Notes from the visit to a builder of wet benches for wafer cleaning. Air-driven bellows pumps push hot chemicals round their benches. At every changeover the delivery dips and the line kicks. They want a pulsation damper for the pump's discharge line, 400 a year.

- **Liquid:** sulphuric, hydrochloric and hydrofluoric acid, ammonia and peroxide, 5 to 180 °C, 30 L/min. It must pick up no metal.
- **Duty:** one dip of 35 mL a second, day and night, with a year between services. The line may swing by 0.5 bar at most.
- **Line pressure:** the mean moves between 1 and 2.5 bar with the recipe, and stays under 2 bar above 100 °C. Nobody will readjust the damper.
- **Air:** clean and dry, regulated to 3 bar (2 bar above 100 °C), on an R1/4 fitting. A second line, R1/8, goes to the extract. If the regulator fails the housing sees 7 bar and must hold it.
- **Power:** none at the damper. The pump's controller has a two-wire input that trips when its resistance falls.
- **Leaks:** an internal leak must stop the pump, and no acid may get back into the air main.
- **Room:** 200 mm square and 300 mm high, hoses and line connections apart. Acid fumes all round.
- **Line:** plain 19 x 16 mm tube. The fitter needs 80 mm of free straight tube on each side, and 460 mm from end to end is the most that fits.
- **Fixing:** four M6 screws come up through the bench floor on a 100 mm square and reach 8 mm into the unit.
- **Service:** worn parts must be changed without cutting the line.
- **Mass:** under 15 kg, for one fitter to lift.
- **Cost:** 1,500 euros to build, at most.

The designer's answer:

## What a dip of 35 mL asks for

Something has to give back 35 mL each second without moving the line by more than 0.5 bar, at any mean pressure from 1 to 2.5 bar. Air is the softest spring to hand. A bare air vessel loses: the air would dissolve and be carried off, and it would touch the chemical. So a wall must part the two. A rubber bladder would have to survive hot acids and ammonia; PTFE survives them but doesn't stretch like rubber. That leaves a folded PTFE bellows, liquid inside and air outside.

Its mean diameter is 100 mm, so its area is 78.5 cm² and a dip moves its head 4.5 mm. With a mean diameter of 70 mm the head would move 9 mm on half the area, and the stiffness of the same folds would cost about three times the pressure.

## Keeping the air matched to the line

A sealed charge fails. About 1.2 L of air at 1 bar shrinks to 0.7 L at 2.5 bar, and 0.5 L on this area is 65 mm of travel. An electronic regulator needs power. So the head works two small valves itself: 7 mm above the middle it lets air in, 7 mm below it lets air out, and it is stopped 10 mm up and 11 mm down. Between the valve points lie 14 mm x 78.5 cm² = 110 mL, three times the dip.

The valves hang inside the air chamber, under the top plate. An outside block would need a sealed moving rod through the housing.

## Folds that can beat for a year

The bellows is 112 mm outside and 88 mm inside, with fourteen folds. A stroke of 10 mm spreads over the 27 flanks between the gaps, 0.37 mm each. The flanks are 1.2 mm thick and slope 5 degrees, so the inner folds drain toward the axis. I estimate 9 MPa at 10 mm and 2 MPa in a usual pulse, still to be tested.

A PTFE tube inside, the bellows stop, catches the head if the line empties while the air is in. At 7 bar it carries 0.7 MPa x 7850 mm² = 5.5 kN, or 4.5 MPa across its windows.

## A shell kept out of the acid

Liquid meets only the PTFE base, bellows and stop, the PFA bosses and tubes, and one FEP-jacketed O-ring. The base is of a weldable PTFE grade. Each boss screws in with M24 x 1.5 to carry the load, and is then welded to seal.

Short of a leak, the barrel and plates see only air and fumes. A PTFE barrel of the same section would carry the clamping force of 15 kN for good, 2.4 MPa, and creep under it over its whole 164 mm, and the billet would eat into the 1,500 euros. Steel in these sections, which the seals and valves largely set, would bring the unit to about 23 kg. So the shell is 6061-T6 aluminium with a PTFE coat.

## Clamping plastic that grows and creeps

At 7 bar the end load is 0.7 MPa on a 147 mm circle, 11.9 kN. Four M10 stainless rods clamp with 15 kN, 65 MPa in each thread. The barrel stands on the bellows' rim alone, so the whole pull goes through the rim: 15 kN on at least 5300 mm² of plain face, 2.8 MPa.

The path holds 46 mm of PTFE, which grows 46 x 80 K x 0.00013 = 0.5 mm by 100 °C. Plain nuts on stiff rods would press it much harder as it grows, and lose their grip as it creeps. Each rod therefore pulls through 18 disc springs, in six packs of three, with 0.9 mm of travel left. PTFE at 180 °C throughout would grow 1.0 mm and flatten them, so its mean temperature around hot liquid must be measured, and the stacks lengthened if it comes near that. Their pockets go 22.7 mm into the top plate, which is why that plate is 27 mm thick and the unit stays low.

## Opening the exhaust against 7 bar

Chamber pressure holds the exhaust poppet shut. Its O-ring seals at about 7.4 mm, so the pull is 30 N, plus 10 N from its spring. It acts 24 mm off the guide stem. In a bush 20 mm long, at a friction of 0.25, that adds 40 x 2 x 0.25 x 24 / 20 = 24 N, so 64 N in all. Two follower springs of 2.5 N/mm press the control plate after the falling head. They give 90 N when the valve starts to open and 75 N at the end of the stroke.

Upward, the plate lands on two walls of the valve case. Downward, the stem's head lands on its bush, and the bellows lands on its own stop 1 mm later when cold.

## If the regulator fails

Hot folds could collapse at 7 bar, and a torn one would blow air into a line of hot acid. So a relief valve set at 3.5 bar stands on the top plate, over the supply valve. It sits ahead of the check ball, where only clean air can blow out of it.

The air comes in through a 3 mm bore, which at 7 bar passes 670 L/min at most. A 7 mm bore would pass about 3,600, too much for so small a valve. This one is bought to pass 700 L/min at 4 bar, so the folds see no more than that. At 3 bar I estimate that the 3 mm bore still takes the chamber from 1 to 2.5 bar in about a second.

Fumes could jam the valve. The housing, bellows stop and exhaust are therefore still sized for 7 bar cold, and at each service, with the line cold and empty, the regulator is turned up until the valve blows. If it jammed between services and the regulator then failed, hot folds could still see 7 bar: before release the valve needs a shield from fumes, which would reach a second one beside it too.

## If the bellows cracks

Liquid runs under the barrel through six slots, down six holes in the rim and round a gutter to a sump in the base. There it bridges two stainless electrodes, insulated by the PTFE and wired to the pump's controller. A rubber ball in the air inlet shuts against any backflow.

## Making 400 a year

This number doesn't pay for moulds, so all our own pieces but the springs are cut from stock.

- **Plates and valve case:** milled, with broken edges on the plates for the coat.
- **Barrel, base, bellows, stop, control plate and bosses:** turned. The bellows is grooved outside while still solid, then bored and grooved inside, so its gaps must be open enough for a thin blade.
- **Poppets, electrodes and rods:** turned from 316 bar.
- **Guides, bush and pull sleeve:** turned from PEEK. One valve guide serves both valves, which saves a part number.
- **Tubes and rod sleeves:** cut from stock PFA tube.
- **Springs:** coiled from stainless wire.
- **Bought:** O-rings, valve ball, relief valve, disc springs, shoulder screw, circlip, screws, washers and cap nuts.

## Building from the bottom up

Snap the chilled stop into the base, weld in bosses and tubes, and fit the electrodes. Screw the rods into the bottom plate, slip on their sleeves and set the base between them. Lay in seals and bellows, then the barrel. The valve unit is built up separately and goes on with the top plate and its relief valve. Disc springs, washers and cap nuts follow, tightened until the washers stand 2 mm proud, and again after a day.

## Check against the brief

- **No metal in the liquid:** to be tested; every wetted piece is PTFE, PFA or FEP-jacketed, but a leach test must show that machining leaves no metal on them.
- **Liquid up to 180 °C, acid fumes outside:** to be tested, above all on the folds, the clamped PTFE, the coat and the stainless disc springs, which chloride fumes can crack.
- **30 L/min:** met; 16 mm clear right through, 2.5 m/s.
- **0.5 bar swing:** to be tested. I estimate 0.35 bar: 0.14 from the air, 0.21 from folds and springs.
- **1 to 2.5 bar without adjusting:** to be tested; the exhaust has force in hand even at 7 bar.
- **Housing at 7 bar:** met cold, 15 kN against 11.9 kN; hot, to be tested, stop included. After 0.3 mm of creep I estimate 12.8 kN, and the nuts must then be retightened.
- **No power; air fittings:** met; Rc1/4 and Rc1/8 ports, which can't be swapped.
- **Leak trip and clean air main:** to be tested, the trip with peroxide too, which conducts poorly.
- **Room:** met; 170 mm wide without the line connections, 179 mm deep over the terminals, 292 mm high over the relief valve, in 200 x 200 x 300.
- **Line:** met; 416 mm end to end (460 at most), 94 mm of free tube each side (80 needed).
- **Fixing:** met; M6 threads 10 mm deep for a reach of 8.
- **Service without cutting the line:** met with flare fittings on the tubes; with four nuts off, the valve unit, barrel and bellows lift out, but to clear the rods the barrel's top rises to 427 mm. Where the bench lacks that height, the fitter first undoes the fittings and the four M6 screws and takes the whole unit out.
- **Mass:** met, about 11 kg against 15.
- **A year between services:** to be tested. That is 32 million pulses, and creep may call for a spanner sooner, and then for longer spring stacks.
- **1,500 euros:** not costed; quotes must settle it. The aluminium shell, the shared guide and the plain mechanical valves serve it; the relief valve adds to it.

Weak spots still open: if the line empties suddenly, the fold roots yield a little, more at 4 bar than at 3; how often they stand it must be tested. Whether hot folds stand the 4 bar that the relief valve can let through must be tested before release; if they don't, a torn fold would blow air into a line of hot acid, so the flanks must be thickened and the swing, which stiffer folds raise, tested again. The air must be on before the pump starts, and a hot line must be let down slowly; the buyer has yet to say whether the pump's controller can see to both. At 180 °C the stop has grown, and the exhaust opens about 2.5 mm instead of 3. The tubes need clips close by, since a side load at their ends bends the bosses' necks.

design.py (build123d, millimetres) builds the pieces and their assembly, and ends with product, the parts list, where each made piece names the folder of its shop programs. Its other words: bodies: what moves as one, the first standing still; joins: how the copies of a body hold; joints: a tree, each at 0 in the pose drawn; holds_by: the pair that keeps a setting, or hand, or load; flexible: thin and springy; stops: copies that meet at the end of a range; followers: pushed along until they touch; springs: their two ends; order: each copy with the way it comes from, and how far; show: about six seconds of the product at work; stands: false if it is held, hung or bolted down; mounted: what a wall, door or bench holds; yearly: how many are made in a year; spec: the ratings, loads, sizes and flows of such a product.

FILE: design.py
"""Air-loaded bellows pulsation damper with automatic supply and exhaust valves."""
from math import radians, sqrt, tan

from build123d import *


# Plates, barrel and tie rods; the coat is resin-bonded PTFE, cured at 200 C so that the T6 temper stays
PLATE, BOTTOM_T, TOP_T, CORNER, EDGE = 170, 17, 27, 1, 0.5
BARREL_D, BARREL_H = 163, 164
BARREL_BORE, BARREL_SEAT, PLAY = 136, 2, 0.3  # PLAY: on the diameter of each register
SOLE_BORE, SOLE_T = 117, 10  # the barrel's inner flange, which clamps the bellows' rim
ROD_PITCH, ROD_D, ROD_L, SLEEVE_D = 136, 10, 262, 12  # ROD_L leaves the cap nuts room to follow the PTFE's creep
ROD_Z, ROD_THREAD, TOP_THREAD, ROD_HOLE = 1, 16.5, 13, 11  # a rod's thread runs out before its tip can stand proud
SLEEVE_BORE, SLEEVE_L = 11, 207.5  # stock thin-walled tube, which bows on its rod when hot
MOUNT_PITCH, MOUNT_D, MOUNT_THREAD, MOUNT_CORE, MOUNT_DEPTH = 100, 6, 10, 5, 13  # bolted down from below
NUT_AF, NUT_HEX, NUT_H, DOME_D, NUT_THREAD = 17, 8, 18, 16, 13  # DIN 1587 M10
WASHER, SMALL_WASHER, WIDE_WASHER = (20, 10.5, 4), (7, 3.2, 0.5), (9, 3.2, 0.8)

# Disc springs DIN 2093 A 20, sunk under each washer: 3.75 kN as set, with 0.9 left for the PTFE's growth
STACK_D, STACK_BORE, STACK_H, PACKS, PACK_T, STACK_POCKET, WASHER_PROUD = 20, 10.2, 20.7, 6, 3 * 1.1, 20.5, 2

# Air ports, ISO 7-1, of two sizes so that they can't be swapped; each taper is drawn straight at its mean diameter
SUPPLY_PORT = {"name": "Rc1/4", "d": 12.8, "pitch": 1.337, "thread": 11, "core": 10.8, "mouth": 14.5}
EXHAUST_PORT = {"name": "Rc1/8", "d": 9.5, "pitch": 0.907, "thread": 7.5, "core": 8.2, "mouth": 11}
PORT_Z, PORTS = 14, (SUPPLY_PORT, EXHAUST_PORT)
PORT_DEPTH, AIRWAY, RISER = 15, 7, 6
THROTTLE = 3  # the supply's airway, narrow so that the relief valve can keep up with a failed regulator
BLOW_THREAD, BLOW_GAP, BLOW_AF, BLOW_HEX, BLOW_D, BLOW_H, BLOW_BORE = 10, 2, 17, 8, 15, 40, 7  # relief valve, R1/4

# O-rings as (bore, cord); face grooves as cord: (width, depth)
RIM_SEAL, BARREL_SEAL, CASE_SEAL, GUIDE_SEAL, PROBE_SEAL, SMALL_SEAL = (118, 3), (140, 3), (14, 2), (17, 1.5), (6, 2), (4, 2)
GROOVE = {3: (4, 2.3), 2: (2.7, 1.5)}

# Base, bosses and tubes
BASE_D, BASE_H, TUBE_Z = 168, 48, 23
TUBE_D, TUBE_BORE, TUBE_L = 19, 16, 118
BOSS_D, BOSS_TIP, BOSS_L, SPOT_AT, SPOT_D = 28, 22, 30.5, 83, 34
PLUG_D, PLUG_PITCH, PLUG_L, PLUG_RELIEF, SPOUT_D = 24, 1.5, 12.5, (22, 2.5), 20
PLUG_THREAD, PLUG_DEPTH, WELD_GAP, SOCKET_L, TIGHT = 13.5, 16, 0.5, 24, 0.1
FOOT_D, FOOT_H, FOOT_SEAT = 80, 4, 4.5  # spigot in the bottom plate
RECESS, FLOOR_FALL, FUNNEL_TIP, FUNNEL_FALL = 7, 1, 14, 4

# Leak sensor at the rear of the base, and the gutters and drains that lead to it
DRAINS, DRAIN_D, DRAIN_R, GUTTER_DEPTH, SUMP_ARC, SUMP_DEPTH = 6, 3, 66, 2, 20, 12
PROBE_X, PROBE_Y, PROBE_Z, PROBE_SPOT, PROBE_GLAND = 10, 82, 30, 15, (9, 5)
PROBE_D, PROBE_PITCH, PROBE_L, PROBE_COLLAR, PROBE_THREAD, PROBE_CORE, PROBE_DEPTH = 8, 1.25, 17, 8.8, 19, 6.8, 22
PROBE_HEAD, PROBE_HEAD_L, PROBE_AF, PROBE_FLAT = 14, 9, 10, 5
LEAD_L, LEAD_ANGLE, LEAD_R = 2, 20, 0.5  # ISO 3601-2 lead-in at each gland's mouth
M3, M3_CORE, TERMINAL_THREAD, TERMINAL_DEPTH = 3, 2.5, 5.5, 7

# Bellows and its lower stop
BELLOWS_D, BELLOWS_BORE, BELLOWS_H, HEAD_T, RIM_T = 112, 88, 96, 9, 5
FOLDS, FOLD_PITCH, WALL, CREST, FLANK, FOLD_R = 14, 5.8, 1.2, 3, 5, 0.5
STOP_D, STOP_BORE, STOP_FOOT, STOP_SEAT, STOP_GROWTH, WINDOW_D, WINDOW_ROWS = 72, 56, 72.8, 5, 1, 12, (9, 67)

# Valve case
STROKE, FREE_TRAVEL = 10, 7  # each way from the middle
CASE, CASE_T, STOP_WALL, VALVE_X, ROOF = 80, 25, 10, 24, 5
CHAMBER_D, CHAMBER_THREAD, THROAT, SEAT_D, GUIDE_GLAND = 15, 11, 6.8, 10, (20.5, 1.15)
CASE_SCREWS = [(x, y) for x in (-30, 24) for y in (-22, 22)]  # uneven, so that the case fits one way only
SCREW_D, SCREW_L, SCREW_HOLE, SCREW_THREAD, SCREW_CORE, SCREW_DEPTH = 5, 35, 5.5, 12, 4.2, 15
WELL_D, WELL_DEPTH, VENT_W, VENT_DEPTH = 16, 15, 6, 2  # room for the stem's head, in case and top plate
INTAKE_D, INTAKE_Z = 6, -9.5  # lets the air straight into the exhaust chamber

# Check valve in the supply, which keeps the cushion in when the air fails
BALL_D, BALL_ROOM, BALL_SEAT, BALL_THROAT, BALL_POCKET, BYPASS = 8, (10, 6), 7.5, 4, (6, 4), (10, 3)
CHECK_SPRING = {"wire": 0.4, "outer": 5.2, "active_coils": 4, "free_length": 5.7}

# Valves
GUIDE_D, GUIDE_PITCH, GUIDE_L, RELIEF_D, RELIEF_W = 16, 1, 8, 14.4, 2
GUIDE_AF, GUIDE_HEX, NOSE_D, NOSE_L, GUIDE_BORE, THROAT_L, CROSS_D = 24, 6, 16, 6, 5, 13, 3
POPPET_D, POPPET_T, PILOT_D, PILOT_L, NECK_L, COLLAR_D, COLLAR_T = 12.5, 2, 10, 3, 2.1, 6, 1
PUSH_D = GUIDE_BORE - 0.08
TAIL_SCREW, TAIL_THREAD, TAIL_DEPTH, NIB_D, NIB_L, SLOT_W, SLOT_DEPTH = 8, 8, 10, 4, 1.5, 1, 1.2
VALVE_SPRING = {"wire": 1, "outer": 12.4, "active_coils": 3, "free_length": 15}
FOLLOWER_SPRING = {"wire": 2, "outer": 22, "active_coils": 7, "free_length": 59}

# Control plate and its guide
DISC_D, DISC_T, POCKET_D, POCKET_DEPTH, ACCESS_D = 108, 8, 23, 2, 10
HUB_D, HUB_H, HUB_SEAT, HUB_MOUTH = 20, 3.5, 4, 23
PULL_D, PULL_H, PULL_BORE, PULL_HOLE, PULL_FLANGE, PULL_SEAT, LIP = 15, 23, 11, 6, 18, 18.5, 2
BUSH_D, BUSH_L, BUSH_BORE, BUSH_FLANGE, PRESS = 12, 18, 8.2, 15, 0.09  # pressing closes the bore to 8.1
CLIP_D, CLIP_W, CLIP_T = 11.5, 1.1, 1  # DIN 471 ring for a shaft of 12
STEM_D, STEM_L, STEM_THREAD, STEM_TIP = 8, 60, 6, 11  # ISO 7379 shoulder screw

# Worked-out sizes
FLOOR = BASE_H - RECESS
Z_TUBE = BOTTOM_T + TUBE_Z
Z_RIM = BOTTOM_T + FLOOR
Z_BARREL = Z_RIM + RIM_T
Z_TOP = Z_BARREL + BARREL_H - BARREL_SEAT
Z_NUT = Z_TOP + TOP_T + WASHER_PROUD
Z_DISC = Z_RIM + BELLOWS_H
Z_POCKET = Z_DISC + DISC_T - POCKET_DEPTH
Z_GUIDE = Z_TOP - CASE_T
Z_SUPPLY, Z_EXHAUST = Z_GUIDE + GUIDE_L, Z_TOP - ROOF  # the two seats
Z_FLANGE = Z_DISC + PULL_H - LIP - FREE_TRAVEL
Z_CHECK, Z_BALL = Z_TOP - BALL_POCKET[1], Z_TOP + BALL_ROOM[1] + BALL_SEAT / 2 - BALL_D / sqrt(2)
BALL_LIFT = Z_BALL - Z_TOP - sqrt(BALL_D ** 2 - BALL_POCKET[0] ** 2) / 2
Z_NEST = Z_BALL - sqrt(BALL_D ** 2 - (CHECK_SPRING["outer"] - 2 * CHECK_SPRING["wire"]) ** 2) / 2
STACK_DEPTH = STACK_H + WASHER[2] - WASHER_PROUD
RIM_D, RECESS_D = BARREL_D + PLAY, BARREL_D + 2 * PLAY
BOSS_X, SPOUT_L = SPOT_AT + WELD_GAP, PLUG_DEPTH + WELD_GAP
TUBE_X = BOSS_X + BOSS_L - SOCKET_L
FUNNEL = [(BELLOWS_BORE, FLOOR), (STOP_D, FLOOR - FLOOR_FALL), (STOP_FOOT, FLOOR - STOP_SEAT), (STOP_BORE, FLOOR - STOP_SEAT),
          (STOP_BORE, TUBE_Z + FUNNEL_FALL), (FUNNEL_TIP, TUBE_Z)]
STOP_H = STOP_SEAT + BELLOWS_H - HEAD_T - STROKE - STOP_GROWTH
LEAD_D = PROBE_GLAND[0] + 2 * LEAD_L * tan(radians(LEAD_ANGLE))
PROBE_SHANK = LEAD_L + GROOVE[PROBE_SEAL[1]][0]
AIRWAY_L = PLATE / 2 - VALVE_X + AIRWAY / 2
SEAT_BORE = BARREL_BORE - 1
CASE_H = Z_TOP - Z_DISC - DISC_T - STROKE
PUSH_L, PULL_L, NIB_END = Z_SUPPLY - Z_POCKET - FREE_TRAVEL, Z_EXHAUST - Z_FLANGE, NECK_L + COLLAR_T + NIB_L
CLIP_Z = WELL_DEPTH - CASE_T - PLAY - CLIP_W
LIFT = STROKE - FREE_TRAVEL
CHECK_SPRING["fitted_length"] = round(Z_NEST - Z_CHECK, 2)
VALVE_SPRING["fitted_length"] = Z_EXHAUST - Z_SUPPLY - POPPET_T
FOLLOWER_SPRING["fitted_length"] = Z_GUIDE - GUIDE_HEX - Z_POCKET
FOLD_DEPTH = (BELLOWS_D - BELLOWS_BORE) / 2 - CREST
FOLD_ROOT = FOLD_PITCH / 2 - WALL - (FOLD_DEPTH - CREST) * tan(radians(FLANK))
FOLD_MOUTH = FOLD_ROOT + 2 * FOLD_DEPTH * tan(radians(FLANK))
OUTER_FOLDS = [RIM_T + FOLD_MOUTH / 2 + i * FOLD_PITCH for i in range(FOLDS)]
INNER_FOLDS = [z + FOLD_PITCH / 2 for z in OUTER_FOLDS]
RODS, MOUNTS = ([(i * side / 2, j * side / 2) for i, j in ((-1, -1), (1, -1), (1, 1), (-1, 1))] for side in (ROD_PITCH, MOUNT_PITCH))
VALVES = [(-VALVE_X, 0), (VALVE_X, 0)]  # supply, exhaust

UP, DOWN = (Align.CENTER, Align.CENTER, Align.MIN), (Align.CENTER, Align.CENTER, Align.MAX)


def turned(profile, mode=Mode.ADD):
    """Revolves a section of (diameter, z) points about z."""
    with BuildSketch(Plane.XZ) as section:
        with BuildLine():
            Polyline([(d / 2, z) for d, z in profile], close=True)
        make_face()
    revolve(section.sketch, Axis.Z, mode=mode)


def bore(d, depth):
    Cylinder(d / 2, depth, align=DOWN, mode=Mode.SUBTRACT)


def countersink(mouth, d):
    Cone(d / 2, mouth / 2, (mouth - d) / 2, align=DOWN, mode=Mode.SUBTRACT)


def groove_sizes(seal):
    """Inside diameter, outside diameter and depth of an O-ring's face groove."""
    width, depth = GROOVE[seal[1]]
    return sum(seal) - width, sum(seal) + width, depth


def seal_groove(seal, z, way=-1):
    inner, outer, depth = groove_sizes(seal)
    turned([(inner, z), (outer, z), (outer, z + way * depth), (inner, z + way * depth)], Mode.SUBTRACT)


def rims(part, d):
    """The round edges of one diameter, lowest first."""
    return part.edges().filter_by(GeomType.CIRCLE).filter_by(lambda e: abs(2 * e.radius - d) < 0.001).sort_by(Axis.Z)


def at(points, z):
    return [Pos(x, y, z) for x, y in points]


def sides(x, z):
    """Two opposed places on the flow axis, each with its z pointing outward."""
    return [Pos(s * x, 0, z) * Rot(0, s * 90, 0) for s in (-1, 1)]


def probes(z):
    return [Pos(x, PROBE_Y, z) * Rot(-90, 0, 0) for x in (-PROBE_X, PROBE_X)]


FLIP = Rot(180, 0, 0)


def square_plate(thickness):
    with BuildPart() as plate:
        Box(PLATE, PLATE, thickness, align=UP)
        chamfer(plate.edges().filter_by(Axis.Z), CORNER)
        chamfer(plate.edges().filter_by(Plane.XY), EDGE)
    return plate.part


def ring(d, hole, length):
    with BuildPart() as part:
        with BuildSketch():
            Circle(d / 2)
            Circle(hole / 2, mode=Mode.SUBTRACT)
        extrude(amount=length)
    return part.part


def gutter(z):
    add(Pos(0, 0, z) * ring(2 * DRAIN_R + DRAIN_D, 2 * DRAIN_R - DRAIN_D, GUTTER_DEPTH), mode=Mode.SUBTRACT)


def make_bottom_plate():
    with BuildPart() as plate:
        add(square_plate(BOTTOM_T))
        with Locations((0, 0, BOTTOM_T)):
            bore(FOOT_D, FOOT_SEAT)
        with Locations(RODS):
            Hole(ROD_D / 2)  # M10
        with Locations(FLIP), Locations(MOUNTS):  # M6
            bore(MOUNT_D, MOUNT_THREAD)
            bore(MOUNT_CORE, MOUNT_DEPTH)
    return plate.part


def make_top_plate():
    with BuildPart() as plate:
        add(square_plate(TOP_T))
        with Locations(at(RODS, TOP_T)):
            CounterBoreHole(ROD_HOLE / 2, STACK_POCKET / 2, STACK_DEPTH)
        add(ring(BARREL_D + PLAY, SEAT_BORE, BARREL_SEAT), mode=Mode.SUBTRACT)
        seal_groove(BARREL_SEAL, BARREL_SEAT, 1)
        with Locations(FLIP):
            bore(WELL_D, WELL_DEPTH)
            with Locations(VALVES[0]):  # check valve
                bore(*BALL_ROOM)
                bore(BALL_THROAT, PORT_Z)
                with Locations((0, 0, -BALL_ROOM[1])):
                    countersink(BALL_SEAT, BALL_THROAT)
            with Locations(VALVES[1]):
                bore(RISER, PORT_Z)
            with Locations(CASE_SCREWS):  # M5
                bore(SCREW_D, SCREW_THREAD)
                bore(SCREW_CORE, SCREW_DEPTH)
        for place, airway in zip(sides(PLATE / 2, PORT_Z), (THROTTLE, AIRWAY)):
            with Locations(place):
                bore(airway, AIRWAY_L)
        # The third port, over the check valve, takes the relief valve
        for place, port in zip([*sides(PLATE / 2, PORT_Z), Pos(-VALVE_X, 0, TOP_T)], (*PORTS, SUPPLY_PORT)):
            with Locations(place):
                bore(port["core"], PORT_DEPTH)
                bore(port["d"], port["thread"])
                countersink(port["mouth"], port["d"])
    return plate.part


def make_barrel():
    """Stands on the bellows' rim alone, so that the rods' whole pull clamps the rim onto its seals."""
    with BuildPart() as barrel:
        add(ring(BARREL_D, BARREL_BORE, BARREL_H))
        add(ring(BARREL_D, SOLE_BORE, SOLE_T))
        chamfer([*rims(barrel, BARREL_D), rims(barrel, SOLE_BORE)[0]], EDGE)
        seal_groove(BARREL_SEAL, 0, 1)
        gutter(0)
        with PolarLocations(DRAIN_R, DRAINS):  # lead a leak off the rim into the gutter
            Box(DRAIN_R - BELLOWS_D / 2, DRAIN_D, GUTTER_DEPTH, align=(Align.MAX, Align.CENTER, Align.MIN), mode=Mode.SUBTRACT)
    return barrel.part


def make_base():
    with BuildPart() as base:
        Cylinder(BASE_D / 2, BASE_H, align=UP)
        Cylinder((FOOT_D - PLAY) / 2, FOOT_H, align=DOWN)
        chamfer([*rims(base, BASE_D), rims(base, FOOT_D - PLAY)[0]], EDGE)
        with Locations((0, 0, BASE_H)):
            bore(RECESS_D, RECESS)  # centres rim and barrel
        turned([(0, FLOOR), *FUNNEL, (0, TUBE_Z)], Mode.SUBTRACT)  # drains to the bore
        seal_groove(RIM_SEAL, FLOOR)
        seal_groove(BARREL_SEAL, FLOOR)
        gutter(FLOOR - GUTTER_DEPTH)  # between the two seals; leads a leak round to the sump
        with BuildSketch(Plane.XY.offset(FLOOR)):
            with BuildLine():
                arc = CenterArc((0, 0), DRAIN_R, 90 - SUMP_ARC / 2, SUMP_ARC)
            SlotArc(arc, DRAIN_D)
        extrude(amount=-SUMP_DEPTH, mode=Mode.SUBTRACT)
        with Locations(sides(SPOT_AT, TUBE_Z)):
            Cylinder(SPOT_D / 2, BOSS_L, align=UP, mode=Mode.SUBTRACT)  # land for the weld
            bore(PLUG_D, PLUG_THREAD)  # M24 x 1.5
            bore(PLUG_D - PLUG_PITCH, PLUG_DEPTH)
        with Locations(sides(0, TUBE_Z)[0]):
            Hole(TUBE_BORE / 2)
        with Locations(probes(PROBE_Z)):
            Cylinder(PROBE_SPOT / 2, PROBE_HEAD_L, align=UP, mode=Mode.SUBTRACT)
            bore(*PROBE_GLAND)  # squeezes the electrode's O-ring by a quarter
            Cone(PROBE_GLAND[0] / 2, LEAD_D / 2, LEAD_L, align=DOWN, mode=Mode.SUBTRACT)  # opens wider than the free ring
            bore(PROBE_D, PROBE_THREAD)  # M8
            bore(PROBE_CORE, PROBE_DEPTH)
        fillet([*rims(base, LEAD_D), *rims(base, PROBE_GLAND[0]).group_by(Axis.Y)[-1]], LEAD_R)
    return base.part


def make_port_boss():
    """The thread carries the load and presses the spout tight on its socket's floor; the weld locks and seals it."""
    with BuildPart() as boss:
        Cone(BOSS_D / 2, BOSS_TIP / 2, BOSS_L, align=UP)
        Cylinder(PLUG_RELIEF[0] / 2, PLUG_RELIEF[1], align=DOWN)
        with Locations((0, 0, -PLUG_L)):
            Cylinder(PLUG_D / 2, PLUG_L - PLUG_RELIEF[1], align=UP)  # M24 x 1.5
        chamfer(rims(boss, PLUG_D)[0], CORNER)
        Cylinder(SPOUT_D / 2, SPOUT_L, align=DOWN)
        with Locations((0, 0, BOSS_L)):
            CounterBoreHole(TUBE_BORE / 2, (TUBE_D - TIGHT) / 2, SOCKET_L)
    return boss.part


def make_tube():
    return ring(TUBE_D, TUBE_BORE, TUBE_L)  # takes 3/4 inch flare or sleeve fittings


def make_rod_sleeve():
    return ring(SLEEVE_D, SLEEVE_BORE, SLEEVE_L)


def make_tie_rod():
    with BuildPart() as rod:
        Cylinder(ROD_D / 2, ROD_L, align=UP)  # M10 at both ends, the lower one driven as a stud and sealed with thread lock
        chamfer(rims(rod, ROD_D), CORNER)
    return rod.part


def fold(mouth_d, root_d):
    """The V-shaped gap between two walls of the bellows, rounded at its root."""
    with BuildPart() as gap:
        turned([(mouth_d, -FOLD_MOUTH / 2), (root_d, -FOLD_ROOT / 2), (root_d, FOLD_ROOT / 2), (mouth_d, FOLD_MOUTH / 2)])
        fillet(rims(gap, root_d), FOLD_R)
    return gap.part


def make_bellows():
    outer, inner = fold(BELLOWS_D, BELLOWS_D - 2 * FOLD_DEPTH), fold(BELLOWS_BORE, BELLOWS_BORE + 2 * FOLD_DEPTH)
    with BuildPart() as bellows:
        Cylinder(BELLOWS_D / 2, BELLOWS_H, align=UP)
        Cylinder(RIM_D / 2, RIM_T, align=UP)
        chamfer(rims(bellows, RIM_D)[0], EDGE)
        with PolarLocations(DRAIN_R, DRAINS):  # lead a leak down from the barrel's gutter to the base's
            Hole(DRAIN_D / 2)
        with Locations(FLIP):
            bore(BELLOWS_BORE, BELLOWS_H - HEAD_T)
        with Locations((0, 0, BELLOWS_H)):
            bore(HUB_D, HUB_SEAT)
            countersink(HUB_MOUTH, HUB_D)
        for gap, heights in ((outer, OUTER_FOLDS), (inner, INNER_FOLDS)):
            with Locations([(0, 0, z) for z in heights]):
                add(gap, mode=Mode.SUBTRACT)
    return bellows.part


def make_bellows_stop():
    """Carries the bellows' head when the line empties while the air is still in; its windows flush and drain the folds."""
    with BuildPart() as stop:
        Cylinder((STOP_D + TIGHT) / 2, STOP_H, align=UP)
        Cone((STOP_FOOT + TIGHT) / 2, (STOP_D + TIGHT) / 2, STOP_SEAT - FLOOR_FALL, align=UP)  # dovetail
        Hole(STOP_BORE / 2)
        chamfer([rims(stop, STOP_FOOT + TIGHT)[0], rims(stop, STOP_D + TIGHT)[-1], rims(stop, STOP_BORE)[-1]], EDGE)
        with PolarLocations(0, 2, angular_range=180), Locations([sides(0, z)[0] for z in WINDOW_ROWS]):
            Hole(WINDOW_D / 2)
    return stop.part


def make_valve_case():
    with BuildPart() as case:
        Box(CASE, CASE, CASE_H, align=DOWN)
        chamfer(case.edges().filter_by(Axis.Z), CORNER)
        with Locations((0, 0, -CASE_T)):  # leaves the two stop walls
            Box(CASE, CASE - 2 * STOP_WALL, CASE_H, align=DOWN, mode=Mode.SUBTRACT)
        Box(VENT_W, CASE, VENT_DEPTH, align=DOWN, mode=Mode.SUBTRACT)
        CounterBoreHole(BUSH_D / 2, WELL_D / 2, WELL_DEPTH)
        with Locations(CASE_SCREWS):
            Hole(SCREW_HOLE / 2)
        inner, outer, depth = groove_sizes(CASE_SEAL)
        groove = ring(outer, inner, depth)
        with Locations(at(VALVES, -depth)):
            add(groove, mode=Mode.SUBTRACT)
        with Locations(VALVES[0]):
            bore(*BALL_POCKET)  # holds the check spring; its mouth stops the ball
        with BuildSketch(), Locations(VALVES[0]):
            SlotOverall(*BYPASS)  # the air passes the stopped ball here
        extrude(amount=-ROOF, mode=Mode.SUBTRACT)
        with Locations(VALVES[1]):
            Hole(THROAT / 2)
        with Locations(sides(CASE / 2, INTAKE_Z)[1]):
            bore(INTAKE_D, CASE / 2 - VALVE_X)
        with Locations(at(VALVES, -CASE_T)), Locations(FLIP):
            bore(CHAMBER_D, CASE_T - ROOF)
            bore(GUIDE_D, CHAMBER_THREAD)  # M16 x 1
        with Locations(Pos(-VALVE_X, 0, -CASE_T) * FLIP):
            bore(*GUIDE_GLAND)
        with Locations(Pos(VALVE_X, 0, -ROOF) * FLIP):
            countersink(SEAT_D, THROAT)  # exhaust seat
    return case.part


def make_valve_guide():
    with BuildPart() as guide:
        with BuildSketch():
            RegularPolygon(GUIDE_AF / 2, 6, major_radius=False)
        extrude(amount=-GUIDE_HEX)
        Cylinder(NOSE_D / 2, GUIDE_HEX + NOSE_L, align=DOWN)
        Cylinder(RELIEF_D / 2, RELIEF_W, align=UP)
        with Locations((0, 0, GUIDE_L)):
            Cylinder(GUIDE_D / 2, GUIDE_L - RELIEF_W, align=DOWN)  # M16 x 1, tightened to 2 N m with thread lock
            chamfer(rims(guide, GUIDE_D)[-1], EDGE)
            CounterBoreHole(GUIDE_BORE / 2, THROAT / 2, THROAT_L)
            countersink(SEAT_D, THROAT)  # supply seat
        with Locations(Pos(0, 0, -GUIDE_HEX / 2) * Rot(90, 0, 0)):
            Hole(CROSS_D / 2)
    return guide.part


def poppet_head():
    """Seats on z = 0: spring pilot above, neck and collar for the O-ring below."""
    with BuildPart() as head:
        Cylinder(POPPET_D / 2, POPPET_T, align=UP)
        Cylinder(PILOT_D / 2, POPPET_T + PILOT_L, align=UP)
        Cylinder(SMALL_SEAL[0] / 2, NECK_L, align=DOWN)
        with Locations((0, 0, -NECK_L)):
            Cylinder(COLLAR_D / 2, COLLAR_T, align=DOWN)
    return head.part


def make_supply_poppet():
    with BuildPart() as poppet:
        add(poppet_head())
        with Locations((0, 0, -PUSH_L)):
            Cylinder(PUSH_D / 2, PUSH_L - NECK_L, align=UP)
        chamfer(rims(poppet, PUSH_D)[0], EDGE)
    return poppet.part


def make_exhaust_poppet():
    with BuildPart() as poppet:
        add(poppet_head())
        Cylinder(PUSH_D / 2, PULL_L, align=UP)
        with Locations((0, 0, PULL_L)):
            bore(M3, TAIL_THREAD)
            bore(M3_CORE, TAIL_DEPTH)
        with Locations((0, 0, -NIB_END)):  # a screwdriver holds the rod here, through the throat, while its screw is tightened
            Cylinder(NIB_D / 2, NIB_L, align=UP)
            Box(COLLAR_D, SLOT_W, SLOT_DEPTH, align=UP, mode=Mode.SUBTRACT)
    return poppet.part


def make_control_plate():
    with BuildPart() as disc:
        Cylinder(DISC_D / 2, DISC_T, align=UP)
        Cylinder((HUB_D - PLAY) / 2, HUB_H, align=DOWN)
        chamfer(rims(disc, HUB_D - PLAY)[0], CORNER)
        chamfer(rims(disc, DISC_D), EDGE)
        Hole(STEM_THREAD / 2)  # M6
        with Locations(at(VALVES, DISC_T)):
            bore(POCKET_D, POCKET_DEPTH)
        with Locations(Pos(VALVE_X, 0, 0) * FLIP):
            CounterBoreHole(PULL_D / 2, PULL_SEAT / 2, LIP)
        with Locations(CASE_SCREWS):  # the case screws and their key pass here
            Hole(ACCESS_D / 2)
    return disc.part


def make_pull_sleeve():
    with BuildPart() as sleeve:
        Cylinder((PULL_D + PRESS) / 2, PULL_H, align=UP)
        Cylinder(PULL_FLANGE / 2, LIP, align=UP)
        chamfer(rims(sleeve, PULL_D + PRESS)[-1], EDGE)
        with Locations(FLIP):
            CounterBoreHole(PULL_HOLE / 2, PULL_BORE / 2, PULL_H - LIP)
    return sleeve.part


def make_guide_bush():
    with BuildPart() as bush:
        Cylinder(BUSH_FLANGE / 2, LIP, align=UP)
        Cylinder((BUSH_D + PRESS) / 2, BUSH_L, align=DOWN)
        chamfer(rims(bush, BUSH_D + PRESS)[0], EDGE)
        Hole(BUSH_BORE / 2)
        add(Pos(0, 0, CLIP_Z) * ring(BUSH_FLANGE, CLIP_D, CLIP_W), mode=Mode.SUBTRACT)
    return bush.part


def make_electrode():
    with BuildPart() as electrode:
        Cylinder(PROBE_HEAD / 2, PROBE_HEAD_L - PROBE_FLAT, align=UP)
        with BuildSketch():
            Circle(PROBE_HEAD / 2)
            Rectangle(PROBE_HEAD + 1, PROBE_AF, mode=Mode.INTERSECT)
        extrude(amount=PROBE_HEAD_L)
        Cylinder(PROBE_COLLAR / 2, LEAD_L, align=DOWN)  # keeps the O-ring out of the lead-in under pressure
        Cylinder(PROBE_SEAL[0] / 2, PROBE_SHANK, align=DOWN)  # the ring's groove, and the thread's relief
        with Locations((0, 0, -PROBE_L)):  # M8, tightened to 0.8 N m and held by its flats while it is wired
            Cylinder(PROBE_D / 2, PROBE_L - PROBE_SHANK, align=UP)
        chamfer(rims(electrode, PROBE_D)[0], CORNER)
        with Locations((0, 0, PROBE_HEAD_L)):  # M3 terminal
            bore(M3, TERMINAL_THREAD)
            bore(M3_CORE, TERMINAL_DEPTH)
    return electrode.part


def coil(spring):
    return ring(spring["outer"], spring["outer"] - 2 * spring["wire"], spring["fitted_length"])


def make_valve_spring():
    return coil(VALVE_SPRING)


def make_check_spring():
    return coil(CHECK_SPRING)


def make_follower_spring():
    return coil(FOLLOWER_SPRING)


# Bought parts
def o_ring(seal):
    with BuildPart() as part:
        Torus(sum(seal) / 2, seal[1] / 2)
    return part.part


def make_spring_stack():
    """Six packs of three nested springs, set against each other; drawn as one"""
    pitch = STACK_H / PACKS
    dish, wedges = pitch - PACK_T, [(STACK_BORE, STACK_D - 1), (STACK_D, STACK_BORE + 1)]
    with BuildPart() as stack:
        add(ring(STACK_D, STACK_BORE, STACK_H))
        for i in range(PACKS + 1):
            mouth, tip = wedges[i % 2]
            turned([(mouth, i * pitch - dish), (tip, i * pitch), (mouth, i * pitch + dish)], Mode.SUBTRACT)
    return stack.part


def nut(af, height, d):
    with BuildPart() as part:
        with BuildSketch():
            RegularPolygon(af / 2, 6, major_radius=False)
        extrude(amount=height)
        bevel = 0.1 * af * tan(radians(30))
        turned([(d, 0), (af, 0), (1.2 * af, bevel), (1.2 * af, height - bevel), (af, height), (d, height)], Mode.INTERSECT)
    return part.part


def make_cap_nut():
    with BuildPart() as cap:
        add(nut(NUT_AF, NUT_HEX, ROD_D))
        Cylinder(DOME_D / 2, NUT_H - DOME_D / 2, align=UP)
        with Locations((0, 0, NUT_H - DOME_D / 2)):
            Sphere(DOME_D / 2, arc_size1=0, align=UP)
        with Locations(FLIP):
            bore(ROD_D, NUT_THREAD)
    return cap.part


def make_relief_valve():
    """Held and sealed by its taper thread, a little clear of the plate at z = 0; drawn as one"""
    with BuildPart() as valve:
        add(Pos(0, 0, BLOW_GAP) * nut(BLOW_AF, BLOW_HEX, SUPPLY_PORT["core"]))
        turned([(0, BLOW_GAP + 2), (BLOW_BORE, BLOW_GAP + 2), (BLOW_BORE, -BLOW_THREAD), (SUPPLY_PORT["d"], -BLOW_THREAD),
                (SUPPLY_PORT["d"], BLOW_GAP), (BLOW_D, BLOW_GAP), (BLOW_D, BLOW_H), (0, BLOW_H)])
    return valve.part


def socket_screw(d, length, head_d, head_h, key):
    with BuildPart() as screw:
        Cylinder(head_d / 2, head_h, align=UP)
        Cylinder(d / 2, length, align=DOWN)
        with BuildSketch(Plane.XY.offset(head_h)):
            RegularPolygon(key / 2, 6, major_radius=False)
        extrude(amount=-0.55 * head_h, mode=Mode.SUBTRACT)
    return screw.part


def make_guide_stem():
    with BuildPart() as stem:
        add(socket_screw(STEM_D, STEM_L, 13, 5.5, 4))
        Cylinder(STEM_THREAD / 2, STEM_L + STEM_TIP, align=DOWN)
    return stem.part


def make_poppet_screw():
    with BuildPart() as screw:
        add(socket_screw(M3, TAIL_SCREW, 5.7, 1.65, 2))
        fillet(rims(screw, 5.7)[-1], 1.3)
    return screw.part


def make_circlip():
    with BuildPart() as clip:
        with BuildSketch():
            Circle(CLIP_D / 2 + 1.8)
            with Locations((-2.2, 7.1), (2.2, 7.1)):
                Circle(1.65)
                Circle(0.85, mode=Mode.SUBTRACT)
            Circle(CLIP_D / 2, mode=Mode.SUBTRACT)
            Rectangle(1.4, CLIP_D, align=(Align.CENTER, Align.MIN), mode=Mode.SUBTRACT)
        extrude(amount=CLIP_T)
    return clip.part


def make_terminal_screw():
    with BuildPart() as screw:
        Cylinder(2.8, 2.4, align=UP)
        fillet(screw.edges().sort_by(Axis.Z)[-1], 1)
        Cylinder(M3 / 2, 5, align=DOWN)
        with Locations((0, 0, 2.4)), PolarLocations(0, 2, angular_range=180):
            Box(3, 0.7, 1.4, align=DOWN, mode=Mode.SUBTRACT)
    return screw.part

if __name__ == "__main__":
    rod, sleeve, boss, tube, guide = make_tie_rod(), make_rod_sleeve(), make_port_boss(), make_tube(), make_valve_guide()
    electrode, terminal, cap_nut = make_electrode(), make_terminal_screw(), make_cap_nut()
    valve_spring, follower_spring = make_valve_spring(), make_follower_spring()
    washer, small_washer, stack = ring(*WASHER), ring(*SMALL_WASHER), make_spring_stack()
    barrel_seal, case_seal, small_seal = o_ring(BARREL_SEAL), o_ring(CASE_SEAL), o_ring(SMALL_SEAL)
    screw = socket_screw(SCREW_D, SCREW_L, 8.5, 5, 4)
    rear = probes(BOTTOM_T + PROBE_Z)
    assembly = Compound(children=[
        Pos(0, 0, 0) * make_bottom_plate(),  # Bottom plate-1
        Pos(0, 0, BOTTOM_T) * make_base(),  # Base-1
        *[p * boss for p in sides(BOSS_X, Z_TUBE)],  # Port boss
        *[p * tube for p in sides(TUBE_X, Z_TUBE)],  # Tube
        *[p * Pos(0, 0, -(LEAD_L + PROBE_SHANK) / 2) * o_ring(PROBE_SEAL) for p in rear],  # Electrode seal
        *[p * electrode for p in rear],  # Leak electrode
        *[p * Pos(0, 0, PROBE_HEAD_L) * small_washer for p in rear],  # Terminal washer
        *[p * Pos(0, 0, PROBE_HEAD_L + SMALL_WASHER[2]) * terminal for p in rear],  # Terminal screw
        Pos(0, 0, Z_RIM - GROOVE[3][1] / 2) * o_ring(RIM_SEAL),  # Rim seal-1
        Pos(0, 0, Z_RIM - GROOVE[3][1] / 2) * barrel_seal,  # Base seal-1
        Pos(0, 0, Z_RIM - STOP_SEAT) * make_bellows_stop(),  # Bellows stop-1
        Pos(0, 0, Z_RIM) * make_bellows(),  # Bellows-1
        Pos(0, 0, Z_BARREL + GROOVE[3][1] / 2) * barrel_seal,  # Barrel seal-1
        Pos(0, 0, Z_BARREL) * make_barrel(),  # Barrel-1
        Pos(0, 0, Z_BARREL + BARREL_H + GROOVE[3][1] / 2) * barrel_seal,  # Barrel seal-2
        Pos(0, 0, Z_TOP) * make_top_plate(),  # Top plate-1
        Pos(-VALVE_X, 0, Z_TOP + TOP_T) * make_relief_valve(),  # Relief valve-1
        *[p * rod for p in at(RODS, ROD_Z)],  # Tie rod
        *[p * sleeve for p in at(RODS, BOTTOM_T)],  # Rod sleeve
        *[p * stack for p in at(RODS, Z_NUT - WASHER[2] - STACK_H)],  # Disc spring stack
        *[p * washer for p in at(RODS, Z_NUT - WASHER[2])],  # Washer
        *[p * cap_nut for p in at(RODS, Z_NUT)],  # Cap nut
        Pos(-VALVE_X, 0, Z_BALL) * Sphere(BALL_D / 2),  # Check ball-1
        Pos(-VALVE_X, 0, Z_CHECK) * make_check_spring(),  # Check spring-1
        Pos(0, 0, Z_TOP) * make_valve_case(),  # Valve case-1
        *[p * case_seal for p in at(VALVES, Z_TOP - GROOVE[2][1] / 2)],  # Case seal
        *[p * FLIP * screw for p in at(CASE_SCREWS, Z_GUIDE)],  # Case screw
        Pos(-VALVE_X, 0, Z_GUIDE + GUIDE_GLAND[1] / 2) * o_ring(GUIDE_SEAL),  # Guide seal-1
        *[p * guide for p in at(VALVES, Z_GUIDE)],  # Valve guide
        Pos(-VALVE_X, 0, Z_SUPPLY) * make_supply_poppet(),  # Supply poppet-1
        Pos(-VALVE_X, 0, Z_SUPPLY - SMALL_SEAL[1] / 2) * small_seal,  # Poppet seal-1
        Pos(-VALVE_X, 0, Z_SUPPLY + POPPET_T) * valve_spring,  # Valve spring-1
        Pos(VALVE_X, 0, Z_EXHAUST) * FLIP * make_exhaust_poppet(),  # Exhaust poppet-1
        Pos(VALVE_X, 0, Z_EXHAUST + SMALL_SEAL[1] / 2) * small_seal,  # Poppet seal-2
        Pos(VALVE_X, 0, Z_SUPPLY) * valve_spring,  # Valve spring-2
        Pos(VALVE_X, 0, Z_FLANGE) * FLIP * ring(*WIDE_WASHER),  # Poppet washer-1
        Pos(VALVE_X, 0, Z_FLANGE - WIDE_WASHER[2]) * FLIP * make_poppet_screw(),  # Poppet screw, thread lock-1
        *[p * follower_spring for p in at(VALVES, Z_POCKET)],  # Follower spring
        Pos(0, 0, Z_DISC) * make_control_plate(),  # Control plate-1
        Pos(VALVE_X, 0, Z_DISC) * make_pull_sleeve(),  # Pull sleeve-1
        Pos(0, 0, Z_TOP - WELL_DEPTH) * make_guide_bush(),  # Guide bush-1
        Pos(0, 0, Z_TOP - WELL_DEPTH + CLIP_Z) * make_circlip(),  # Circlip-1
        Pos(0, 0, Z_DISC + DISC_T + STEM_L) * make_guide_stem(),  # Guide stem-1
    ])


def made(folder, material, finish, *threads):
    return {"folder": folder, "material": material, "finish": finish, "threads": list(threads)}


def thread(male, d, pitch, z0, z1, x=0, y=0):
    return {"male": male, "d": d, "pitch": pitch, "from": [x, y, z0], "to": [x, y, z1]}


def tapped(place, d, pitch, near, far):
    start, end = ([round(v, 2) for v in (place * Pos(0, 0, -depth)).position] for depth in (near, far))
    return {"male": False, "d": d, "pitch": pitch, "from": start, "to": end}


def fkm(seal):
    return {"bought": "ORING {}x{}".format(*seal), "material": "rubber FKM", "finish": "black rubber"}


def stainless(name, finish="stainless steel", **more):
    return {"bought": name, "material": STEEL, "finish": finish, **more}


def copies(name, count):
    return [f"{name}-{i + 1}" for i in range(count)]


def put(names, way, travel):
    return {"put": [names] if isinstance(names, str) else names, "from": way, "travel": travel}


ALU, STEEL, SPRING_STEEL = "aluminium 6061-T6", "stainless steel 316", "stainless steel 304"
WELDABLE = {"grade": "modified, weldable, TFM 1600"}  # ordered as this grade and worked like plain PTFE
WHITE, PEEK = "#fcfdff plastic", "#c9b99b plastic"
COAT, DARK = "#8c7a76 paint", "blackened steel"
ABOVE, BELOW, LEFT, RIGHT, FRONT, REAR = [0, 0, 1], [0, 0, -1], [-1, 0, 0], [1, 0, 0], [0, -1, 0], [0, 1, 0]
TUBE_END, Z_PORT, IN_CHAMBER = TUBE_X + TUBE_L, Z_TOP + PORT_Z, [0, -BELLOWS_D / 2, Z_GUIDE]

product = {
    "name": "Bellows pulsation damper",
    "yearly": 400,
    "pieces": {
        "Bottom plate": made("bottom_plate", ALU, COAT, *[thread(False, ROD_D, 1.5, 0, BOTTOM_T, *p) for p in RODS]),
        "Base": made("base", "PTFE", WHITE,
                     *[tapped(p, PROBE_D, PROBE_PITCH, PROBE_GLAND[1], PROBE_THREAD) for p in probes(PROBE_Z)],
                     *[tapped(p, PLUG_D, PLUG_PITCH, 0, PLUG_THREAD) for p in sides(SPOT_AT, TUBE_Z)]) | WELDABLE,
        "Port boss": made("port_boss", "PFA", "#eef6fd plastic", thread(True, PLUG_D, PLUG_PITCH, -PLUG_L, -PLUG_RELIEF[1])),
        "Tube": made("tube", "PFA", "#cbe7fb plastic"),
        "Bellows": made("bellows", "PTFE", WHITE),
        "Bellows stop": made("bellows_stop", "PTFE", WHITE),
        "Barrel": made("barrel", ALU, COAT),
        "Top plate": made("top_plate", ALU, COAT, thread(
            False, SUPPLY_PORT["d"], SUPPLY_PORT["pitch"], TOP_T - SUPPLY_PORT["thread"], TOP_T, *VALVES[0])),
        "Relief valve": stainless("relief valve R1/4 for air, FKM seat, set at 3.5 bar, 700 L/min at 4 bar, 17 across flats, 38 high",
                                  threads=[thread(True, SUPPLY_PORT["d"], SUPPLY_PORT["pitch"], -BLOW_THREAD, 0)]),  # set with PTFE paste
        "Tie rod": made("tie_rod", STEEL, "stainless steel", thread(True, ROD_D, 1.5, 0, ROD_THREAD),
                        thread(True, ROD_D, 1.5, ROD_L - TOP_THREAD, ROD_L)),
        "Rod sleeve": made("rod_sleeve", "PFA", "#aecdf0 plastic"),
        "Valve case": made("valve_case", ALU, "aluminium", *[
            thread(False, GUIDE_D, GUIDE_PITCH, -CASE_T, CHAMBER_THREAD - CASE_T, *p) for p in VALVES]),
        "Valve guide": made("valve_guide", "PEEK", PEEK, thread(True, GUIDE_D, GUIDE_PITCH, RELIEF_W, GUIDE_L)),
        "Supply poppet": made("supply_poppet", STEEL, "stainless steel"),
        "Exhaust poppet": made("exhaust_poppet", STEEL, "stainless steel"),
        "Valve spring": made("valve_spring", SPRING_STEEL, "stainless steel"),
        "Follower spring": made("follower_spring", SPRING_STEEL, "stainless steel"),
        "Check spring": made("check_spring", SPRING_STEEL, "stainless steel"),
        "Control plate": made("control_plate", ALU, "aluminium"),
        "Pull sleeve": made("pull_sleeve", "PEEK", PEEK),
        "Guide bush": made("guide_bush", "PEEK", PEEK),
        "Leak electrode": made("electrode", STEEL, "stainless steel", thread(True, PROBE_D, PROBE_PITCH, -PROBE_L, -PROBE_SHANK)),
        "Guide stem": stainless("shoulder screw ISO 7379 8 x 60, M6",  # set with thread lock
                                threads=[thread(True, STEM_THREAD, 1, -STEM_L, -STEM_L - STEM_TIP)]),
        "Circlip": {"bought": "circlip DIN 471 12 x 1, stainless", "material": "stainless spring steel 301",
                    "finish": "stainless steel", "flexible": True},
        "Cap nut": stainless("cap nut M10, 17 across flats, 18 high", DARK, threads=[thread(False, ROD_D, 1.5, 0, NUT_THREAD)]),
        "Washer": stainless("thick washer 10.5 x 20 x 4", DARK),
        "Disc spring stack": {"bought": "stack of 18 disc springs DIN 2093 A 20 (20 x 10.2 x 1.1), 6 packs of 3, 22.5 free",
                              "material": "stainless spring steel 301", "finish": "stainless steel"},
        "Check ball": {"bought": "ground valve ball 8, FKM 80 Shore A", "material": "rubber FKM", "finish": "black rubber"},
        "Case screw": stainless("ISO4762 M5x35"),  # set with thread lock
        "Poppet washer": stainless("wide washer ISO 7093 3.2 x 9 x 0.8"),
        "Poppet screw, thread lock": stainless("ISO7380 M3x8"),
        "Terminal washer": stainless("ISO7089 M3"),
        "Terminal screw": stainless("ISO7045 M3x5"),
        "Rim seal": {**fkm(RIM_SEAL), "bought": "O-ring {} x {}, FEP-encapsulated FKM".format(*RIM_SEAL)},
        "Base seal": fkm(BARREL_SEAL),
        "Barrel seal": fkm(BARREL_SEAL),
        "Case seal": fkm(CASE_SEAL),
        "Guide seal": fkm(GUIDE_SEAL),
        "Poppet seal": fkm(SMALL_SEAL),
        "Electrode seal": fkm(PROBE_SEAL),
    },
    "bodies": {
        "housing": ["Bottom plate-1"],
        "head": ["Control plate-1", "Pull sleeve-1", "Guide stem-1"],
        "supply valve": ["Supply poppet-1", "Poppet seal-1"],
        "exhaust valve": ["Exhaust poppet-1", "Poppet seal-2", "Poppet washer-1", "Poppet screw, thread lock-1"],
        "check valve": ["Check ball-1"],
    },
    "joins": [
        *[[name, "Base-1", "weld"] for name in copies("Port boss", 2)],  # screwed home to 2 N m, then a hot-gas fillet of PFA rod
        ["Bellows stop-1", "Base-1", "snap"],  # pushed in chilled; its tight dovetail draws it down and leaves no gap
        *[[f"Tube-{i}", f"Port boss-{i}", "weld"] for i in (1, 2)],  # socket fusion weld; the socket is bored tight to each lot of tube
        ["Guide bush-1", "Valve case-1", "press"],  # also held between its flange and the circlip
        ["Pull sleeve-1", "Control plate-1", "press"],  # its flange takes the pull
    ],
    "joints": [
        {"name": "stroke", "type": "slide", "on": "housing", "moves": "head", "at": [0, 0, Z_GUIDE], "axis": ABOVE,
         "range": [-STROKE, STROKE], "holds_by": "load"},
        {"name": "supply", "type": "slide", "on": "housing", "moves": "supply valve", "at": [-VALVE_X, 0, Z_GUIDE],
         "axis": ABOVE, "range": [0, LIFT]},
        {"name": "exhaust", "type": "slide", "on": "housing", "moves": "exhaust valve", "at": [VALVE_X, 0, Z_GUIDE],
         "axis": BELOW, "range": [0, LIFT]},
        {"name": "check", "type": "slide", "on": "housing", "moves": "check valve", "at": [-VALVE_X, 0, Z_BALL],
         "axis": BELOW, "range": [0, BALL_LIFT], "holds_by": "load"},
    ],
    "stops": [
        {"joint": "stroke", "at": STROKE, "between": ["Control plate-1", "Valve case-1"]},
        # This stops the control plate; the bellows' head lands on the bellows stop 1 lower when cold, 0.5 higher at 180 C
        {"joint": "stroke", "at": -STROKE, "between": ["Guide stem-1", "Guide bush-1"]},
        # Under their springs alone the poppets rest on their O-rings, 0.1 short of these two stops
        {"joint": "supply", "at": 0, "between": ["Supply poppet-1", "Valve guide-1"]},
        {"joint": "exhaust", "at": 0, "between": ["Exhaust poppet-1", "Valve case-1"]},
        {"joint": "check", "at": 0, "between": ["Check ball-1", "Top plate-1"]},
        {"joint": "check", "at": BALL_LIFT, "between": ["Check ball-1", "Valve case-1"]},
    ],
    "followers": [
        {"joint": "supply", "between": ["Supply poppet-1", "Control plate-1"], "toward": -1},
        {"joint": "exhaust", "between": ["Poppet washer-1", "Pull sleeve-1"], "toward": -1},
    ],
    "springs": [
        # Only the folds stretch: the rim is clamped, and the control plate is sprung onto the head
        {"copy": "Bellows-1", "from": ["housing", [0, 0, Z_RIM]], "to": ["head", [0, 0, Z_DISC]]},
        {"copy": "Valve spring-1", "from": ["supply valve", [-VALVE_X, 0, Z_SUPPLY + POPPET_T]],
         "to": ["housing", [-VALVE_X, 0, Z_EXHAUST]]},
        {"copy": "Valve spring-2", "from": ["housing", [VALVE_X, 0, Z_SUPPLY]],
         "to": ["exhaust valve", [VALVE_X, 0, Z_EXHAUST - POPPET_T]]},
        {"copy": "Check spring-1", "from": ["housing", [-VALVE_X, 0, Z_CHECK]], "to": ["check valve", [-VALVE_X, 0, Z_NEST]]},
        *[{"copy": name, "from": ["head", [*p, Z_POCKET]], "to": ["housing", [*p, Z_GUIDE - GUIDE_HEX]]}
          for name, p in zip(copies("Follower spring", 2), VALVES)],
    ],
    "order": [
        # Each ring gets a film of PFPE grease, and passes its electrode's thread on a thimble
        *[{"group": f"electrode {i}", "steps": [{"put": [f"Leak electrode-{i}"]}, put(f"Electrode seal-{i}", FRONT, 20)]} for i in (1, 2)],
        {"group": "body", "steps": [
            {"put": ["Base-1"]}, put("Bellows stop-1", ABOVE, 20),
            put("Port boss-1", LEFT, 20), put("Port boss-2", RIGHT, 20),
            put("Tube-1", LEFT, 40), put("Tube-2", RIGHT, 40),
            put("@electrode 1", REAR, 25), put("@electrode 2", REAR, 25),
            *[put(copies(name, 2), REAR, 25) for name in ("Terminal washer", "Terminal screw")]]},
        {"group": "supply", "steps": [{"put": ["Supply poppet-1"]}, put("Poppet seal-1", BELOW, 50)]},
        {"group": "exhaust", "steps": [{"put": ["Exhaust poppet-1"]}, put("Poppet seal-2", ABOVE, 10)]},
        {"group": "control", "steps": [{"put": ["Control plate-1"]}, put("Pull sleeve-1", BELOW, 35)]},
        {"group": "lid", "steps": [
            {"put": ["Valve case-1"]},
            put("Guide bush-1", ABOVE, 45), put("Circlip-1", BELOW, 35),
            put("Valve spring-1", BELOW, 60), put("@supply", BELOW, 60),
            put("@exhaust", BELOW, 60), put("Valve spring-2", BELOW, 70),
            put("Guide seal-1", BELOW, 50), put(copies("Valve guide", 2), BELOW, 55),
            put(copies("Follower spring", 2), BELOW, 45), put("@control", BELOW, 35),
            put("Guide stem-1", ABOVE, 85),
            put("Poppet washer-1", BELOW, 30), put("Poppet screw, thread lock-1", BELOW, 30),
            put("Check spring-1", ABOVE, 15), put("Check ball-1", ABOVE, 15),
            put(copies("Case seal", 2), ABOVE, 15), put("Top plate-1", ABOVE, 20),
            put(copies("Case screw", 4), BELOW, 100), put("Relief valve-1", ABOVE, 15),
            put("Barrel seal-2", BELOW, 90)]},  # a film of PFPE grease keeps it in
        {"group": "barrel", "steps": [{"put": ["Barrel-1"]}, put("Barrel seal-1", BELOW, 10)]},  # likewise
        {"put": ["Bottom plate-1"]},
        put(copies("Tie rod", 4), ABOVE, 30), put(copies("Rod sleeve", 4), ABOVE, 260),
        put("@body", ABOVE, 260), put(["Rim seal-1", "Base seal-1"], ABOVE, 230),
        put("Bellows-1", ABOVE, 230), put("@barrel", ABOVE, 230), put("@lid", ABOVE, 130),
        # PFPE grease on springs, threads and nut faces; tightened until the washers stand 2 proud (about 7 N m), again after a day
        *[put(copies(name, 4), ABOVE, 45) for name in ("Disc spring stack", "Washer", "Cap nut")],
    ],
    "stands": False,
    "mounted": ["Bottom plate-1"],
    "show": [{"move": {joint: to}, "seconds": s} for joint, to, s in (
        ("stroke", 5, 0.7), ("stroke", -5, 1), ("stroke", STROKE, 1.3), ("check", BALL_LIFT, 0.3), ("check", 0, 0.3),
        ("stroke", -STROKE, 1.7), ("stroke", 0, 1))],
    "spec": {
        "size": [2 * TUBE_END, None, Z_TOP + TOP_T + BLOW_H],
        "bar": 7,  # cold; the relief valve keeps the folds to 4; in service the air is 3 bar at most to 100 C, and 2 bar above
        "range_c": [5, 180],  # the liquid
        "celsius": [5, 100],  # housing and valves
        "wetted": ["Base-1", "Bellows-1", "Bellows stop-1", "Rim seal-1", *copies("Port boss", 2), *copies("Tube", 2)],
        "meets": ["H2SO4", "H2O2", "HCl", "HF", "NH4OH"],
        "mates": [["Tube-1", "tube 19.05", [-TUBE_END, 0, Z_TUBE], LEFT], ["Tube-2", "tube 19.05", [TUBE_END, 0, Z_TUBE], RIGHT],
                  ["Top plate-1", SUPPLY_PORT["name"], [-PLATE / 2, 0, Z_PORT], LEFT],
                  ["Top plate-1", EXHAUST_PORT["name"], [PLATE / 2, 0, Z_PORT], RIGHT], ["Bottom plate-1", f"holes {MOUNT_PITCH}"]],
        "loads": [{"in": "Barrel-1", "bar": 7}, {"in": "Base-1", "bar": 7}, {"in": "Tube-1", "bar": 7}],
        "work": [{"drive": "stroke", "by": "fluid", "out": valve, "travel": LIFT} for valve in ("supply", "exhaust")],
        "flows": [
            {"of": "acid", "bar": 7, "in": [2 - TUBE_END, 0, Z_TUBE], "out": [TUBE_END - 2, 0, Z_TUBE], "bore": TUBE_BORE},
            {"of": "air", "bar": 7, "in": [2 - PLATE / 2, 0, Z_PORT], "out": IN_CHAMBER,
             "open": {"stroke": STROKE, "check": BALL_LIFT}, "shut": {"stroke": 0, "check": BALL_LIFT}},
            {"of": "air", "bar": 7, "in": IN_CHAMBER, "out": [2 - PLATE / 2, 0, Z_PORT],  # the way back, which the ball shuts
             "open": {"stroke": STROKE, "check": BALL_LIFT}, "shut": {"stroke": STROKE, "check": 0}},
            {"of": "air", "bar": 7, "in": IN_CHAMBER, "out": [PLATE / 2 - 2, 0, Z_PORT],
             "open": {"stroke": -STROKE}, "shut": {"stroke": 0}},
        ],
    },
}
